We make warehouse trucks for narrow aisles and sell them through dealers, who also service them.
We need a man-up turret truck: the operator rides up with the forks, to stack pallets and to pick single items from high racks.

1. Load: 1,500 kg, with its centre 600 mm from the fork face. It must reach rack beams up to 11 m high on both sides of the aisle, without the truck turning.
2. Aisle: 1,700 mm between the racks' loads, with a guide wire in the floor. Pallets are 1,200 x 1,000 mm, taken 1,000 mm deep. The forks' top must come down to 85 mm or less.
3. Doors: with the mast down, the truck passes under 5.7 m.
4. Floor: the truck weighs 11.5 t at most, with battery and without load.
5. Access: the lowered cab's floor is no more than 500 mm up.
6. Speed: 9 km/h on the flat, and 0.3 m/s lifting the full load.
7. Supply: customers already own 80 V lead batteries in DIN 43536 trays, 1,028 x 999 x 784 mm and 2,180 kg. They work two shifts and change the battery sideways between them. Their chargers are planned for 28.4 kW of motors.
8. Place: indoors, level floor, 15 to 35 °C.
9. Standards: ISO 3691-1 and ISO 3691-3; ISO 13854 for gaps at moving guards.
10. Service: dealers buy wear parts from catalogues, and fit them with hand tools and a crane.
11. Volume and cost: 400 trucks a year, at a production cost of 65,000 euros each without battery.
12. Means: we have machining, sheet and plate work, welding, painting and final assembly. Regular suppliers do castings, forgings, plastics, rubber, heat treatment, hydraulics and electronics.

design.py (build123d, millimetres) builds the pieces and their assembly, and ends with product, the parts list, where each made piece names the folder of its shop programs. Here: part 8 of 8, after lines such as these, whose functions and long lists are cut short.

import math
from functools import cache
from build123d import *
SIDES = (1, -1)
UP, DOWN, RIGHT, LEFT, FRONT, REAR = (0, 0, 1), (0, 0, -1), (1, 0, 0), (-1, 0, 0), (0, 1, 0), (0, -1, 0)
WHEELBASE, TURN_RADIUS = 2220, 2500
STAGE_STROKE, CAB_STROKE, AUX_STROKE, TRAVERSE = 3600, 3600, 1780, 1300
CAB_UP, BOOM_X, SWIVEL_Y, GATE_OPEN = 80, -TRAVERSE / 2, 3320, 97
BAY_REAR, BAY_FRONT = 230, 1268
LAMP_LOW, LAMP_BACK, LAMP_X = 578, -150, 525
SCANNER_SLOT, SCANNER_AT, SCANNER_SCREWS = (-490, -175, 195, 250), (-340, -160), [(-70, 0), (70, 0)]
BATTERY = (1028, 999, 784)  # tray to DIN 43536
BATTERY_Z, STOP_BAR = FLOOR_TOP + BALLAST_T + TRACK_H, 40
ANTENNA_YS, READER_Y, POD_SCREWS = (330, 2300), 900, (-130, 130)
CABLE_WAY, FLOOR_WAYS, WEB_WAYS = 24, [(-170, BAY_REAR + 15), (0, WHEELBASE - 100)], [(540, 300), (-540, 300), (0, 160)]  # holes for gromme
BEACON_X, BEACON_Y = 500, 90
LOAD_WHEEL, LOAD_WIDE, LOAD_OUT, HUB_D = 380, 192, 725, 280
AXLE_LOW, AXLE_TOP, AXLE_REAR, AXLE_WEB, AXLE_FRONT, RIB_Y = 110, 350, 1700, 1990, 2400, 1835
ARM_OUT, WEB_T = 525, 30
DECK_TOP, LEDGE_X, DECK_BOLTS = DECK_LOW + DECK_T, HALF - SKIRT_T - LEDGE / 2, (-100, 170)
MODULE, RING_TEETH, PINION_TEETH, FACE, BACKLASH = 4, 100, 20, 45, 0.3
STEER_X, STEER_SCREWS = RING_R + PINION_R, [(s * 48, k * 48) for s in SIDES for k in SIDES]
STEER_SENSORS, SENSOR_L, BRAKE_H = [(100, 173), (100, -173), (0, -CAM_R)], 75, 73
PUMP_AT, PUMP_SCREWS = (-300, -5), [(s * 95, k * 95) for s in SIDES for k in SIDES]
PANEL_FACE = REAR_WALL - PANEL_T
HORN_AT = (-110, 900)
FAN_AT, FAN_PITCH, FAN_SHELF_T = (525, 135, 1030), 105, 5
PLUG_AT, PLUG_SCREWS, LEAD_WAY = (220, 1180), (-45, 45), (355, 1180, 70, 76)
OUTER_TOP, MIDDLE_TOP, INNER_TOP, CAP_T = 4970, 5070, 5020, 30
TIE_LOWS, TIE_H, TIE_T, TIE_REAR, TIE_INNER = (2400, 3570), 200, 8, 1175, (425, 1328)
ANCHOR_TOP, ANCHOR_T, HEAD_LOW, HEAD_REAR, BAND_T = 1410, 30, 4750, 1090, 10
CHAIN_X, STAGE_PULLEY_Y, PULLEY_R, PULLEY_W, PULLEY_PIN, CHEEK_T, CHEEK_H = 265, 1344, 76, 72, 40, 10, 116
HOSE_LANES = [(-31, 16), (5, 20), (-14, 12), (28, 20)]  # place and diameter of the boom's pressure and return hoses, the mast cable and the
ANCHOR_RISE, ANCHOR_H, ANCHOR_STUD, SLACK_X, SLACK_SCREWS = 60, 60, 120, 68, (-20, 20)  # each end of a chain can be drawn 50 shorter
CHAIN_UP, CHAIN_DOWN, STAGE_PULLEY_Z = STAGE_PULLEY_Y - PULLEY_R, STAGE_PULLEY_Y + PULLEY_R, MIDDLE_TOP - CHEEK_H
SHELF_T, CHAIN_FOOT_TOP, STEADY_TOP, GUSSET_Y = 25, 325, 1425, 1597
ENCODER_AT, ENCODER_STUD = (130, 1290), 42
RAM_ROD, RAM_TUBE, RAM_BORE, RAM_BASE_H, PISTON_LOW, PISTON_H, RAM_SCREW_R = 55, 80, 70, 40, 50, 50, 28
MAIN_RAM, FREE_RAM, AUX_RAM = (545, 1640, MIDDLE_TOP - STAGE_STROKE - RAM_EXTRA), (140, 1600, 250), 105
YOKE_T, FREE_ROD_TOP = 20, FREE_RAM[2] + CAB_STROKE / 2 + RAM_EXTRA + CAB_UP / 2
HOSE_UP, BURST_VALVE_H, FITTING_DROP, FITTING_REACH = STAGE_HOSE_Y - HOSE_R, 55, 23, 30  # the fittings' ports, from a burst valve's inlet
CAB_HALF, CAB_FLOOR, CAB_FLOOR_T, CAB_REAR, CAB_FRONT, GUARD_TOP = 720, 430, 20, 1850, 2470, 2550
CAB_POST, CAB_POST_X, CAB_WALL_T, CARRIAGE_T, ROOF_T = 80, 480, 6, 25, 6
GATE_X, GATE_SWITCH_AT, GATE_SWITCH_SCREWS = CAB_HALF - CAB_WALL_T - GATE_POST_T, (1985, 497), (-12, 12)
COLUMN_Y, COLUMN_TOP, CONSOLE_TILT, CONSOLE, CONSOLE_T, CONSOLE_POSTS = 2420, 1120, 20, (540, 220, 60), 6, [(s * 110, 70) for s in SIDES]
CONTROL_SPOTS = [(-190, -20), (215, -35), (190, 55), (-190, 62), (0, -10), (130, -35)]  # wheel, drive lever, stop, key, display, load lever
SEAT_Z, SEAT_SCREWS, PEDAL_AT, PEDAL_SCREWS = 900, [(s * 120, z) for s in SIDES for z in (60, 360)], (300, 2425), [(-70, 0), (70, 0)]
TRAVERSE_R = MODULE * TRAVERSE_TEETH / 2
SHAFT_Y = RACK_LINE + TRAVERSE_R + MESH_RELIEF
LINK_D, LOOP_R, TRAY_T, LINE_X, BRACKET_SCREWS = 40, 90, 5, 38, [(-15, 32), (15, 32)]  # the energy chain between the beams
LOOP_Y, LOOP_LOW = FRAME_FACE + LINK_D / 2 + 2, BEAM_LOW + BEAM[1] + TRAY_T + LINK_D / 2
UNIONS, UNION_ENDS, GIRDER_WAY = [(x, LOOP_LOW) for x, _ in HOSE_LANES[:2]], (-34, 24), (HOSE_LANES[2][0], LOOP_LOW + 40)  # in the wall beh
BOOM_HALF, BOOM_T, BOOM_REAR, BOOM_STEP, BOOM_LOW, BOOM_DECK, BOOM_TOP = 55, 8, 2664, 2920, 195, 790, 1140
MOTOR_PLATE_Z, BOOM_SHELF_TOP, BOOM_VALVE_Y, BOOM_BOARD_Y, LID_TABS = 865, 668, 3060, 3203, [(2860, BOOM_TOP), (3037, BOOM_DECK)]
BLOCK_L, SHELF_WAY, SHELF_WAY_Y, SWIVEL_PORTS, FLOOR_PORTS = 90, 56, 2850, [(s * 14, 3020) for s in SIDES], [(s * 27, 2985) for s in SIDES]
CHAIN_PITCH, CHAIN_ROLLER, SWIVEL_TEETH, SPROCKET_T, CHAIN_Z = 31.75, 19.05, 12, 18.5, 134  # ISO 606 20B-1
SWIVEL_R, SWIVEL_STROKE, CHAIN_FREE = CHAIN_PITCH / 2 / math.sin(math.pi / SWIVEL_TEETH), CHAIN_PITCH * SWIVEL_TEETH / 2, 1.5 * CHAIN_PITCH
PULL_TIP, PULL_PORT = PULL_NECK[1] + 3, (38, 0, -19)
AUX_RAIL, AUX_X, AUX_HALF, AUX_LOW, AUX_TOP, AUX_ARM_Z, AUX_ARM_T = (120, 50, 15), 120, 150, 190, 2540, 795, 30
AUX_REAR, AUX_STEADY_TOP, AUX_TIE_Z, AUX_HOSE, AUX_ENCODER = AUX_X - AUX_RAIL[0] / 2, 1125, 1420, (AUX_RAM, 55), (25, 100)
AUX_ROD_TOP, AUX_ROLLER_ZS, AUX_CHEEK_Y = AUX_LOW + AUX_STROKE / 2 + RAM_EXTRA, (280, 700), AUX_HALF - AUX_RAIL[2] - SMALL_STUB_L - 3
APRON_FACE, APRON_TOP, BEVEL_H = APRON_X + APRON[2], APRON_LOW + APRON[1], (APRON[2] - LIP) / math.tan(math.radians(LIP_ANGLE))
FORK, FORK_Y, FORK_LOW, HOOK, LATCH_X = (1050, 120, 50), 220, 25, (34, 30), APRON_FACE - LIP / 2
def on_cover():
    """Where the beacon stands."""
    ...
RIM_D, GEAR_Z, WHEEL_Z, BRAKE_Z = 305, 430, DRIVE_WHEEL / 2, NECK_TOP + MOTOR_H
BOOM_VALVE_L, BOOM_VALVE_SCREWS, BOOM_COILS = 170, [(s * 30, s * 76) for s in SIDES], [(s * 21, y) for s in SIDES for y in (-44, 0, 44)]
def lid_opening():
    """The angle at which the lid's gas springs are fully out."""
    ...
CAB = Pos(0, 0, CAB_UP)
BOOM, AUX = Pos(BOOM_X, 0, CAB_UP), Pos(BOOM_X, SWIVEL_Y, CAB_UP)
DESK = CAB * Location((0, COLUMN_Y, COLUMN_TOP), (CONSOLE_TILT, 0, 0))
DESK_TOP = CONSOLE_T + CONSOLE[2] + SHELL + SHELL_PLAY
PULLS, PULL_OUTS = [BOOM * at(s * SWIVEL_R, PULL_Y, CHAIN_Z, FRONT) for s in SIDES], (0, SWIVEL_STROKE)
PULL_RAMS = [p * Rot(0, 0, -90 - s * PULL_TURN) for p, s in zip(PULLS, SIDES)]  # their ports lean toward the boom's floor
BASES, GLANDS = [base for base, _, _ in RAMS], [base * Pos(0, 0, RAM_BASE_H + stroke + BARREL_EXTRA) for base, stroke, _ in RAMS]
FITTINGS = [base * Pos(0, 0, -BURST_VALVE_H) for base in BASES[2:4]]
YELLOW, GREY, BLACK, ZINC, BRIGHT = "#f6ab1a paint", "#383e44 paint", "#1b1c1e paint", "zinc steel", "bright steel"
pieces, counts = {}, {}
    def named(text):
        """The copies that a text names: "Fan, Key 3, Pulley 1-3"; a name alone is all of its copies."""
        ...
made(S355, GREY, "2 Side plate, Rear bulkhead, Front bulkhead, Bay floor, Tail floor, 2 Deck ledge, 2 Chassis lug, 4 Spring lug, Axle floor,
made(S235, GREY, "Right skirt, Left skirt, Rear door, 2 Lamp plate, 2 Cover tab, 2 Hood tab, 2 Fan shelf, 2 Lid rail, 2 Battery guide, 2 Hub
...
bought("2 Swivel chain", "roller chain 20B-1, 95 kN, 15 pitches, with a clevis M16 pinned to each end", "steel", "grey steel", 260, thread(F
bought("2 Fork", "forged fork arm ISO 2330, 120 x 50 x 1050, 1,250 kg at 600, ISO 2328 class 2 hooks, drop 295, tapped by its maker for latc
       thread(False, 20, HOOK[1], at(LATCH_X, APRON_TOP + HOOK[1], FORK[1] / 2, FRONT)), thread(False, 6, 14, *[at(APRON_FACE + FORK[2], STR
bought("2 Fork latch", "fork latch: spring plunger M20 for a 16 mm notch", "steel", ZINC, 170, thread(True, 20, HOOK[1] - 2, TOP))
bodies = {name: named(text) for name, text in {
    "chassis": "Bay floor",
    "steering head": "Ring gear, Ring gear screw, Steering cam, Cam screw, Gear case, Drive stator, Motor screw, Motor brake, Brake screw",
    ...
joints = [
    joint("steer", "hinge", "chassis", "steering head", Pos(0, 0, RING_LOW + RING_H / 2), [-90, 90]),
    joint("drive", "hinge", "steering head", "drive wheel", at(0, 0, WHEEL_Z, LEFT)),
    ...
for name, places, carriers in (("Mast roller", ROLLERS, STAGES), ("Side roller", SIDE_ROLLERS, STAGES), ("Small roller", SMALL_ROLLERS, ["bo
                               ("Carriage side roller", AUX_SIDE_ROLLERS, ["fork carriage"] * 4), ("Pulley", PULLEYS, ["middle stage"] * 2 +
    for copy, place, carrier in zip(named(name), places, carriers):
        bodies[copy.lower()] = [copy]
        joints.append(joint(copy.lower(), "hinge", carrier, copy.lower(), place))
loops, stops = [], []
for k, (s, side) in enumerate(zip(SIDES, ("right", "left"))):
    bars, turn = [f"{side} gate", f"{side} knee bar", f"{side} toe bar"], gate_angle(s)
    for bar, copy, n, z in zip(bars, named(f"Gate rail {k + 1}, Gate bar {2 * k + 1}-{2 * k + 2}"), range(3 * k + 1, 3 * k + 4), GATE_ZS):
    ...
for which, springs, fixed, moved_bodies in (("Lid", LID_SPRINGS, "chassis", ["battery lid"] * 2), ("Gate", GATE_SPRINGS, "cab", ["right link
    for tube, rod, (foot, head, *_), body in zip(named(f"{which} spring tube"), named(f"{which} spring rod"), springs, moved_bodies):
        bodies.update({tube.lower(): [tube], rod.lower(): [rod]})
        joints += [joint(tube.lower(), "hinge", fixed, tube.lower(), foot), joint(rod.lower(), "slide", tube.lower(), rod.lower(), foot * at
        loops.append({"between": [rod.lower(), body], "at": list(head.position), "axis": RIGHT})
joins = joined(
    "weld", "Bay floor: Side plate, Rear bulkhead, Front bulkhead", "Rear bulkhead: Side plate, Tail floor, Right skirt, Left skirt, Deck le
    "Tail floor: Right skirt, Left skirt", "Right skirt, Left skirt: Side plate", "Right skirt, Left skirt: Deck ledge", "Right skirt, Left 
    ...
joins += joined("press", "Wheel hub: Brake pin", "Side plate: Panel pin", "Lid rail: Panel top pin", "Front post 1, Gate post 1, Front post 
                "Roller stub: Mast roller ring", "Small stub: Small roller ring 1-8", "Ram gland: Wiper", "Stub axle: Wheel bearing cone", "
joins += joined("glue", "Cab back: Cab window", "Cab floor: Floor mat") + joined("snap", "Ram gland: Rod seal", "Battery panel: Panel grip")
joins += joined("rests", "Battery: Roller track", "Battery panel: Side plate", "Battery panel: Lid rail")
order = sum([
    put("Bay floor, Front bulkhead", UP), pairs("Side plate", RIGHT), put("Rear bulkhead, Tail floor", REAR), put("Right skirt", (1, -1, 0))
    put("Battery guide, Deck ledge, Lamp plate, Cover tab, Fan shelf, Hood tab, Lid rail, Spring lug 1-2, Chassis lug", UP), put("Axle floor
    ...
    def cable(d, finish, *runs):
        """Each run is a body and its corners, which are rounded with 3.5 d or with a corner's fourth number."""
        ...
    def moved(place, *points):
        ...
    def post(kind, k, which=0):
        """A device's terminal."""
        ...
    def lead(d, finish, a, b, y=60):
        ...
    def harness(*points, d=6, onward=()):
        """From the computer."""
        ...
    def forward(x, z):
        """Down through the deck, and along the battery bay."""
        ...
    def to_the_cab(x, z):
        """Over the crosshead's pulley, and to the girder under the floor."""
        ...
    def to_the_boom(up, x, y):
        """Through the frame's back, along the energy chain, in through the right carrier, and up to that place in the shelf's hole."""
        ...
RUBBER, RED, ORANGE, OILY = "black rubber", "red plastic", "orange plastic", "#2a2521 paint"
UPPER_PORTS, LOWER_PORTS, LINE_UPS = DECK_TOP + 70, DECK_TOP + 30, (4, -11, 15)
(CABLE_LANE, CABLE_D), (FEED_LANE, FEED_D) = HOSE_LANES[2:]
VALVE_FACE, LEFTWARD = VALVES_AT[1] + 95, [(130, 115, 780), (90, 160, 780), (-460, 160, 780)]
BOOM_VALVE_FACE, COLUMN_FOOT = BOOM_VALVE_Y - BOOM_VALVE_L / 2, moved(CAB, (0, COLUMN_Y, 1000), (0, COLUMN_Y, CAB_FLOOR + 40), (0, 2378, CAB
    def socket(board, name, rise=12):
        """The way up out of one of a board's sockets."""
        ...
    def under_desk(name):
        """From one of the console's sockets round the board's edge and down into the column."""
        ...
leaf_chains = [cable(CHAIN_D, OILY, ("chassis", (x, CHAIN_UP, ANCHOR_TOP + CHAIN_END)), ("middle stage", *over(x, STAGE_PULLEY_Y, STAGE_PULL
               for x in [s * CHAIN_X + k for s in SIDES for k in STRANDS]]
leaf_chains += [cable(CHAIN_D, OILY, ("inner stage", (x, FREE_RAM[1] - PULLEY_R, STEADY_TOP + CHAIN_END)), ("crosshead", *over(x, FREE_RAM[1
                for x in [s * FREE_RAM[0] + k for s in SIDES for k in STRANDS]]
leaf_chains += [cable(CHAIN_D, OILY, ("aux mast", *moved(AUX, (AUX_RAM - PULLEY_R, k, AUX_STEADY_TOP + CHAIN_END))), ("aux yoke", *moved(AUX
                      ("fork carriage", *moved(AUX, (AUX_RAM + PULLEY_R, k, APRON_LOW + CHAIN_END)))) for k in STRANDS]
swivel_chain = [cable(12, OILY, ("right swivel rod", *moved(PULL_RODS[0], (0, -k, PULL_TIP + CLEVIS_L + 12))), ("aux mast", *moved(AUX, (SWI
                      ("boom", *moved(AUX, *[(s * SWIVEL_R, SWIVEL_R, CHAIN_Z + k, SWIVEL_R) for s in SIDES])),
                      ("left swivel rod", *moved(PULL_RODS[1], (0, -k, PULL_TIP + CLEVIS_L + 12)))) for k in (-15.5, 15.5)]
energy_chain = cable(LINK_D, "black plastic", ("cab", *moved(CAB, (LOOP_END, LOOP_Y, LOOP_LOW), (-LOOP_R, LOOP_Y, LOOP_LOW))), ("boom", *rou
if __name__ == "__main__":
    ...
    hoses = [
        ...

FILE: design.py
        cable(16, ZINC, ("inner stage", *moved(FITTINGS[0], (0, FITTING_REACH, -FITTING_DROP), (0, 90, -FITTING_DROP)), *moved(FITTINGS[1], (0, 90, -FITTING_DROP), (0, FITTING_REACH, -FITTING_DROP)))),  # from the tee to the elbow
        *[cable(d, RUBBER, ("chassis", (x, VALVE_FACE, LOWER_PORTS), (x, 165, LOWER_PORTS), *forward(x, 168)), *to_the_cab(lane, LOOP_LOW)) for x, (lane, d) in zip((-505, -525), HOSE_LANES)],
        *[cable(d, RUBBER, ("cab", *moved(CAB, (lane, CAB_REAR - UNION_ENDS[0], z), (lane, CAB_REAR + 150, z))), *to_the_boom(up, x, y), ("boom", *moved(BOOM, (x, y, 700), (port, BOOM_VALVE_FACE, 700))))
          for d, (lane, z), up, (x, y), port in zip((14, 16), UNIONS, LINE_UPS, ((12, 2852), (4, 2837)), (32, 14))],
        *[cable(10, RUBBER, ("boom", *moved(BOOM, (x, BOOM_VALVE_FACE, 708), (x, 2880, 708), (x, 2830, 1005), (x, SHAFT_Y + 38, 1005)))) for x in (-20, -32)],
        *[cable(10, RUBBER, ("boom", *moved(BOOM, (*port, BOOM_SHELF_TOP), (*port, 560), (*way, 300), (*way, BOOM_LOW - 2)), *moved(ram, PULL_PORT))) for port, way, ram in zip(SWIVEL_PORTS, FLOOR_PORTS, PULL_RAMS)],

        cable(14, RUBBER, ("boom", *moved(BOOM, (-8, BOOM_VALVE_FACE, 700), (-8, 2875, 700), (-8, 2875, 980), (-8, 3000, 980))),
              ("aux mast", *moved(AUX, (0, 0, 980), (*AUX_HOSE, 980), (*AUX_HOSE, 400), (*AUX_HOSE, 90), (AUX_RAM, 0, 90), (AUX_RAM, 0, AUX_LOW - BURST_VALVE_H))))]
    # 80 V rail: battery, 930 Ah, 300 A for the half minute of a lift and 450 A for seconds. The 320 A plug, the 315 A fuse and the contactor feed the drive and pump inverters
    #   (450 A each, 95 mm2 leads, three phases to each motor) and, through a 50 A fuse, the steering inverter (40 A, 16 mm2, one four-core cable). The converter is fed ahead
    #   of the contactor, through a 15 A fuse (6 mm2). Behind that fuse the pre-charge unit bridges the contactor with 33 ohms: at each start, and after each stop, it fills
    #   the inverters' capacitors with 2.4 A at most, and the computer closes the contactor only when they report 90% of the battery's voltage.
    # 24 V rail: converter, 25 A. It feeds the safety relay, the computer, the boards' controllers, the sensors, two fans, two rear lamps, the horn and the beacon.
    # Switched 24 V rail, 20 A: behind the safety relay's two contacts. It is the only plus of the contactor's and the pre-charge relay's coils, the motor brake, both wheel brakes, the lift valves and,
    #   through cores of its own in the mast cable, of the boards' outputs, which feed the boom's six coils and the cab lamps. Computer and boards switch only the minus side.
    # The stop button's two contacts hold the relay's two channels, on four cores of the mast cable and four tracks across the cab's board. Open, they take the switched rail
    #   away without any controller: the contactor drops, every valve shuts against its spring, so that nothing can sink, and all three brakes fall in. The computer reads the
    #   relay's signal contact.
    # In each of the relay's two channels a contact of the computer lies in series with the stop button's. Once the steering is live, the computer opens both when the steering
    #   motor's encoder, the ring gear's sensors and the steering command disagree or one falls silent; they also fall open when the computer fails.
    # The four slack-chain switches of mast and cab lie in series with the lowering valves' coils, and their second contacts go to the computer; the fifth goes to the boom's board.
    # The computer reads the three steering sensors. CAN joins it to the inverters (which read their motors' encoders through the phase cables' signal cores), scanner, antennas,
    #   reader, mast encoder and, through the mast cable, the cab's height encoder and both module boards. The bus is terminated in the computer and in the plug on the boom
    #   board's free socket.
    # The cab's board reads key, pedal and both gate switches, and hands 24 V and CAN on to wheel, display and both levers; nothing moves unless the pedal is down, the gates are shut
    #   and one hand is on the wheel and one on a lever. The boom's board hands CAN on to the traverse and lift encoders and to the swivel rams' stroke sensors.
    power = [
        *[cable(16, finish, ("chassis", (s * 340, 446, BATTERY_Z + BATTERY[2] - 32), (s * 340, 446, PLUG_AT[1]), (PLUG_AT[0] + s * 18, 446, PLUG_AT[1]), (PLUG_AT[0] + s * 18, BAY_REAR + 45, PLUG_AT[1]))) for s, finish in zip(SIDES, (RED, RUBBER))],
        *[cable(16, finish, ("chassis", (PLUG_AT[0] + 35, BAY_REAR + 32, z), (LEAD_WAY[0], BAY_REAR + 32, z), (LEAD_WAY[0], y, z), (end[0], y, end[2]), end))
          for finish, z, y, end in ((RED, 1170, 75, post("fuse", 1)), (RUBBER, 1192, 45, post("inverter", 1)))],
        lead(16, RED, post("fuse", 0), post("contactor", 0), 65), lead(16, RED, post("contactor", 1), post("inverter", 0), 25), lead(16, RED, post("inverter", 0), post("inverter", 0, 1)), lead(16, RUBBER, post("inverter", 1), post("inverter", 1, 1), 40),
        lead(8, RED, post("contactor", 1), post("branch", 1), 85), lead(8, RED, post("branch", 0), post("steering", 0), 85), lead(8, RUBBER, post("inverter", 1), post("steering", 1), 80),
        lead(6, RED, post("fuse", 0), post("branch", 1, 1), 110), lead(6, RED, post("branch", 0, 1), post("converter", 0), 120), lead(6, RUBBER, post("steering", 1), post("converter", 1), 100),
        lead(6, RED, post("converter", 3), post("safety", 4), 120), lead(6, RUBBER, post("converter", 4), post("safety", 3), 125), lead(10, RUBBER, post("safety", 2), post("computer", 1), 120),  # switched rail and stop loops, into the harness
        lead(6, RED, post("branch", 0, 1), post("precharge", 4), 130), lead(6, RED, post("precharge", 3), post("contactor", 1), 95),
        lead(4, RED, post("safety", 1), post("precharge", 1), 135), lead(4, RUBBER, post("precharge", 0), post("computer", 2), 105),  # its coil
        lead(6, RED, post("converter", 3), post("computer", 3), 115), lead(6, RUBBER, post("converter", 4), post("computer", 4), 115),
        *[cable(16, ORANGE, ("chassis", a := post("inverter", 3 + k), (a[0], 20, a[2])), ("steering head", (28 * k, -116, a[2]), (28 * k, -116, BRAKE_Z - 30))) for k in (-1, 0, 1)],
        *[cable(16, ORANGE, ("chassis", a := post("inverter", 3 + k, 1), (a[0], 20, a[2]), (PUMP_AT[0] + 28 * k, -130, 1060), (PUMP_AT[0] + 28 * k, -130, DECK_TOP + 350))) for k in (-1, 0, 1)],
        cable(12, ORANGE, ("chassis", a := post("steering", 3), (STEER_X, -70, a[2]), (STEER_X, -70, DECK_TOP + 310)))]
    signals = [
        harness((130, 115, 900), (100, 130, 980), (100, 150, 1015)), harness(*LEFTWARD[:2], (-180, 160, 780), (-180, 160, 1015)), harness((140, 115, 1000), (135, 165, 1120), (145, 165, 1140)), harness((330, 110, 960), (345, 140, 1010)),
        harness((130, 115, 900), onward=[("steering head", (70, 110, BRAKE_Z + 30), (50, 80, BRAKE_Z + 30))]),
        harness((STEER_SENSORS[0][0], 150, 740), (*STEER_SENSORS[0], 680), (*STEER_SENSORS[0], 640)), *[harness((155, 80, 720), (155, -110, 720), (*spot, 700), (*spot, 642)) for spot in STEER_SENSORS[1:]],
        harness(*LEFTWARD[:2], (HORN_AT[0], 160, 780), (HORN_AT[0], PANEL_FACE - 10, HORN_AT[1] - 22)),
        harness(*LEFTWARD, (-490, 32, 790), (-490, 32, DECK_TOP + 145), d=10),
        harness((430, 115, 900), (430, 135, 1055), (FAN_AT[0] - 60, 135, 1055)), harness(*LEFTWARD[:2], (-432, 160, 780), (-432, 135, 1055), (60 - FAN_AT[0], 135, 1055)),
        harness((430, 115, 880), (560, 40, 880), (560, 40, 1130), (BEACON_X, BEACON_Y, 1200), tuple((on_cover() * Pos(0, 0, -20)).position)),
        harness((545, 115, 780), (545, -60, 680), (LAMP_X, -100, 623), (LAMP_X, LAMP_BACK, 623)), harness(*LEFTWARD, (-575, 160, 780), (-575, -122, 700), (-LAMP_X, -122, 623), (-LAMP_X, LAMP_BACK, 623)),
        harness(*LEFTWARD, (-470, 150, 300), (-400, -20, 170), (SCANNER_AT[0], -60, 170), (SCANNER_AT[0], SCANNER_AT[1] + 52, 170)),
        *[harness(*LEFTWARD, *forward(-495, 176)[:2], (-495, FLOOR_WAYS[0][1], 176), (*FLOOR_WAYS[0], 176), (*FLOOR_WAYS[0], 62), *by, (-80, y - 85, 62), (-80, y - 40, 62))
          for y, by in ((ANTENNA_YS[0], []), (READER_Y, [(FLOOR_WAYS[0][0] - 15, READER_Y - 100, 62)]))],
        harness(*LEFTWARD, *forward(-495, 186), (-555, 1420, 160), (-555, 1760, 160), (0, 1760, 160), (*FLOOR_WAYS[1], 160), (*FLOOR_WAYS[1], 70), (0, ANTENNA_YS[1] - 40, 70)),
        *[harness(*LEFTWARD, *forward(-505, 186), (s * 553, BAY_FRONT + 45 + 20 * (s < 0), 175), (s * 553, 1760, 175), (s * 540, 1900, 300), (s * 540, AXLE_WEB + 45, 300), (s * (ARM_OUT + 4), AXLE_WEB + 65, 300), (s * (ARM_OUT + 4), WHEELBASE - 83.5, LOAD_WHEEL / 2 + 83.5)) for s in SIDES],
        *[harness(*LEFTWARD, *forward(-515, 186), (x, BAY_FRONT + 45, 186), (x, BAY_FRONT + 45, 1275), (x, HOSE_UP - 14, 1330), (x, HOSE_UP - 14, 1460), *way)
          for x, way in ((0, [(70, HOSE_UP - 14, 1460), (ENCODER_AT[0] - 24, ENCODER_AT[1] - 20, 1460)]), *[(s * 8, [(s * 160, HOSE_UP - 14, 1460), (s * (CHAIN_X - SLACK_X - 15), CHAIN_UP, 1460)]) for s in SIDES])],
        harness(*LEFTWARD, *forward(-545, 184), d=CABLE_D, onward=[*to_the_cab(*GIRDER_WAY), ("cab", *moved(CAB, (CABLE_LANE, COLUMN_Y, GIRDER_WAY[1]), (CABLE_LANE, COLUMN_Y, 1000)), *under_desk("bus in")[::-1])]),
        cable(8, RUBBER, ("cab", *under_desk("bus on"), *moved(CAB, (-8, COLUMN_Y, 1000), *[(x, y, LOOP_LOW + LINE_UPS[2]) for x, y in ((-8, COLUMN_Y), (-60, 2340), (-60, 2240), (LINE_X, 2240))])), *to_the_boom(LINE_UPS[2], -12, 2842),
              ("boom", *moved(BOOM, (-12, 2842, 770), (LINE_X, 2930, 770), (LINE_X, BOOM_BOARD_Y - 30, 770)), *socket(1, "bus in", 40)[::-1])),
        *[cable(6, RUBBER, ("cab", *under_desk("outputs"), *COLUMN_FOOT, *moved(CAB, (s * 60, 2378, 436), (s * 688, 2378, 436), (s * 688, 1990, 436), (s * CAB_POST_X, 1990, 490), (s * CAB_POST_X, 1890, 490), (s * CAB_POST_X, 1890, 2350),
                                                                   (s * CAB_POST_X, 1990, 2350), (s * 400, 2050, 2510), (s * 400, 2100, 2510)))) for s in SIDES],
        cable(6, RUBBER, ("cab", *under_desk("inputs"), *COLUMN_FOOT, *moved(CAB, (190, 2378, 455), (190, PEDAL_AT[1], 450), (PEDAL_AT[0] - 50, PEDAL_AT[1], 450)))),
        *[cable(4, RUBBER, ("cab", *under_desk("inputs"), *COLUMN_FOOT, *moved(CAB, (s * 60, 2378, 442), (s * 693, 2378, 442), (s * 693, GATE_SWITCH_AT[0], 442), (s * 693, GATE_SWITCH_AT[0], GATE_SWITCH_AT[1] - 20)))) for s in SIDES],
        *[cable(5, RUBBER, ("inner stage", (CABLE_LANE, FREE_RAM[1] - PULLEY_R, STEADY_TOP + 50), *[(x, FREE_RAM[1] - y, STEADY_TOP + 50) for x, y in way]))  # from a T-piece in the mast cable
          for way in ([(CABLE_LANE, 46)], *[[(s * 20, 55), (s * 45, 55), (s * (FREE_RAM[0] - SLACK_X - 15), PULLEY_R)] for s in SIDES])],
        *[cable(4, RUBBER, ("cab", *moved(DESK, (x, y, DESK_TOP - 22), (x, y, 36)), *socket(0, "inputs")[::-1])) for x, y in CONTROL_SPOTS],
        *[cable(5, RUBBER, ("boom", *socket(1, name, 40), *moved(BOOM, (x, BOOM_BOARD_Y - 20, 778), *way))) for name, x, way in (
            *[("outputs", 0, [(0, BOOM_VALVE_Y + y + 25, 772), (x - math.copysign(8, x), BOOM_VALVE_Y + y, 769)]) for x, y in BOOM_COILS],
            ("inputs", 0, [(0, 3070, 770), (0, 2870, 770), (0, 2800, 1060), (0, SHAFT_Y + 30, 1060)]),
            *[("inputs", -38, [(-38, 2930, 770), (-12, 2858, 770), (-12, 2858, 600), (x, y - 6, 300), (x, y - 6, BOOM_LOW - 8), (math.copysign(SWIVEL_R - PULL_PORT[0] / 2, x), y - 20, CHAIN_Z + 33)]) for x, y in FLOOR_PORTS])],
        *[cable(5, RUBBER, ("boom", *socket(1, "inputs", 40), *moved(BOOM, (5, BOOM_BOARD_Y, 772), (0, 3070, 772), (8, 2860, 772), (8, 2860, 980), (8, 3000, 980))), ("aux mast", *moved(AUX, (-40, 0, 1020), (-40, y, 1170), (x, y, 1170))))
          for x, y in ((1, AUX_ENCODER[1]), (AUX_RAM - PULLEY_R - 13, -SLACK_X))],
        cable(1, BRIGHT, ("chassis", (ENCODER_AT[0], TIE_INNER[1] + 8, ANCHOR_TOP + 90)), ("middle stage", (ENCODER_AT[0], TIE_INNER[1] + 8, MIDDLE_TOP))),
        cable(1, BRIGHT, ("inner stage", (0, FREE_RAM[1], STEADY_TOP + 90)), ("crosshead", (0, FREE_RAM[1], FREE_ROD_TOP))),
        cable(1, BRIGHT, ("aux mast", *moved(AUX, (AUX_ENCODER[0] + 20, AUX_ENCODER[1] - 44, AUX_STEADY_TOP + 90))), ("aux yoke", *moved(AUX, (AUX_RAM - 42, 44, AUX_ROD_TOP))))]

    # Rams are rated at 210 bar and peak at the relief valve's 230; with the full load the pump's 20 kW lift at 0.38 m/s.
    # A swivel ram pulls against 20 bar in the other. Its valve holds 2,230 N m; the laden turret takes 1,550 when all three brakes fall in.
    def drive(name, by, rated, peak, speed):
        return {"joint": name, "by": named(by), "rated": rated, "peak": peak, "speed": speed, "brake": name != "steer"}

    FEED_PORT, LINK_PORT = moved(FITTINGS[0], (3 - FITTING_REACH, 0, -FITTING_DROP))[0], moved(FITTINGS[1], (0, FITTING_REACH - 3, -FITTING_DROP))[0]
    # Drawn in, a pallet 1,200 deep ends 825 from the truck's middle and needs an aisle of 1,800; one 1,000 deep lies within the frame, and needs 1,700.
    LOAD_CENTRE = list((AUX * Pos(APRON_FACE + FORK[2] + 600, 0, FORK_LOW + FORK[2])).position)
    product = {
        "name": "Man-up turret truck for very narrow aisles",
        "yearly": 400,

        "pieces": pieces, "bodies": bodies, "joins": joins, "joints": joints, "loops": loops,
        "stops": stops + [{"joint": name, "at": end, "between": named(text)} for name, end, text in (
            ("mast lift", 0, "Ram piston 1, Ram base 1"), ("mast lift", STAGE_STROKE, "Ram piston 1, Ram gland 1"), ("cab rams", -CAB_UP / 2, "Ram piston 3, Ram base 3"), ("cab rams", (CAB_STROKE - CAB_UP) / 2, "Ram piston 3, Ram gland 3"),
            ("aux lift", AUX_STROKE, "Carriage cheek 1, Aux cap"), ("aux ram", 0, "Ram piston 5, Ram base 5"), ("aux ram", AUX_STROKE / 2, "Ram piston 5, Ram gland 5"), ("traverse", 0, "Roller carrier 2, Buffer 3"), ("traverse", TRAVERSE, "Roller carrier 1, Buffer 1"),
            *[(f"{side} swivel rod", end - out, f"Swivel rod {k}, Swivel ram {k}") for k, side, out in zip((1, 2), ("right", "left"), PULL_OUTS) for end in (0, SWIVEL_STROKE)],
            ("battery lid", 0, "Battery lid, Lid rail 1"), ("battery lid", lid_opening(), "Lid spring rod 1, Lid spring tube 1"))],
        "couples": [
            {"follows": "layshaft", "drive": "drive", "ratio": 5, "between": named("Layshaft, Wheel shaft"), "unit": True},
            {"follows": "drive rotor", "drive": "layshaft", "ratio": -4, "between": named("Input pinion, Layshaft"), "unit": True},
            {"follows": "steering pinion", "drive": "steer", "ratio": -RING_TEETH / PINION_TEETH, "between": named("Pinion, Ring gear")},
            {"follows": "inner stage", "drive": "mast lift", "ratio": 1, "cable": True},
            {"follows": "cab rams", "drive": "cab lift", "ratio": 0.5, "cable": True},
            {"follows": "aux ram", "drive": "aux lift", "ratio": 0.5, "cable": True},
            *[{"follows": f"{side} swivel rod", "drive": "swivel", "ratio": s * SWIVEL_STROKE / 180, "cable": True} for s, side in zip(SIDES, ("right", "left"))],
            {"follows": "pinion shaft", "drive": "traverse", "ratio": -math.degrees(1 / TRAVERSE_R), "between": named("Traverse pinion 2, Rack 2")}],
        "rolls": {"along": FRONT, "wheels": [["drive", "Drive tyre-1"], ["right wheel", "Load tyre-1"], ["left wheel", "Load tyre-2"]], "driven_by": "drive"},
        "drives": [drive("drive", "Drive stator, Drive rotor", 490, 1500, 835), drive("steer", "Steering motor, Steering shaft", 700, 1400, 40),
                   drive("mast lift", "Mast barrel 1, Mast ram rod 1", 99000, 109000, 225), drive("cab lift", "Cab barrel 1, Cab ram rod 1", 49500, 54500, 450),
                   drive("traverse", "Orbital motor, Orbital shaft", 9000, 12000, 300), drive("swivel", "Swivel ram 1, Swivel rod 1", 1700, 1850, 18),
                   drive("aux lift", "Aux barrel, Aux ram rod", 24800, 27200, 250)],
        "tools": [{"on": "Fork-1", "at": LOAD_CENTRE, "payload_kg": 1500}],
        "carries": [{"on": named("Fork"), "newtons": 14715}, {"on": ["Seat-1"], "newtons": 1200}],
        "cables": leaf_chains + swivel_chain + [energy_chain] + hoses + power + signals,
        "order": order,
        "show": [{"move": {"right gate": -GATE_OPEN, "steer": 30}, "seconds": 0.6}, {"move": {"steer": 0}, "seconds": 0.3}, {"move": {"drive": 360, "cab lift": CAB_STROKE - CAB_UP}, "seconds": 1.4},
                 {"move": {"mast lift": 1900}, "seconds": 1}, {"move": {"traverse": TRAVERSE}, "seconds": 0.8}, {"move": {"aux lift": 1000}, "seconds": 0.6}, {"move": {"swivel": 180}, "seconds": 1},
                 {"move": {"traverse": 0}, "seconds": 0.7}, {"move": {"aux lift": 800}, "seconds": 0.3}],
        "spec": {"grams": 9400000, "volts": 80, "watts": 28400, "size": [1546, None, 5100],
                 "flows": [{"of": "oil", "bar": 230, "in": list(port), "out": list((base * Pos(0, 0, PISTON_LOW + 5)).position), "bore": 8} for port, base in zip((FEED_PORT, LINK_PORT), BASES[2:4])]}}
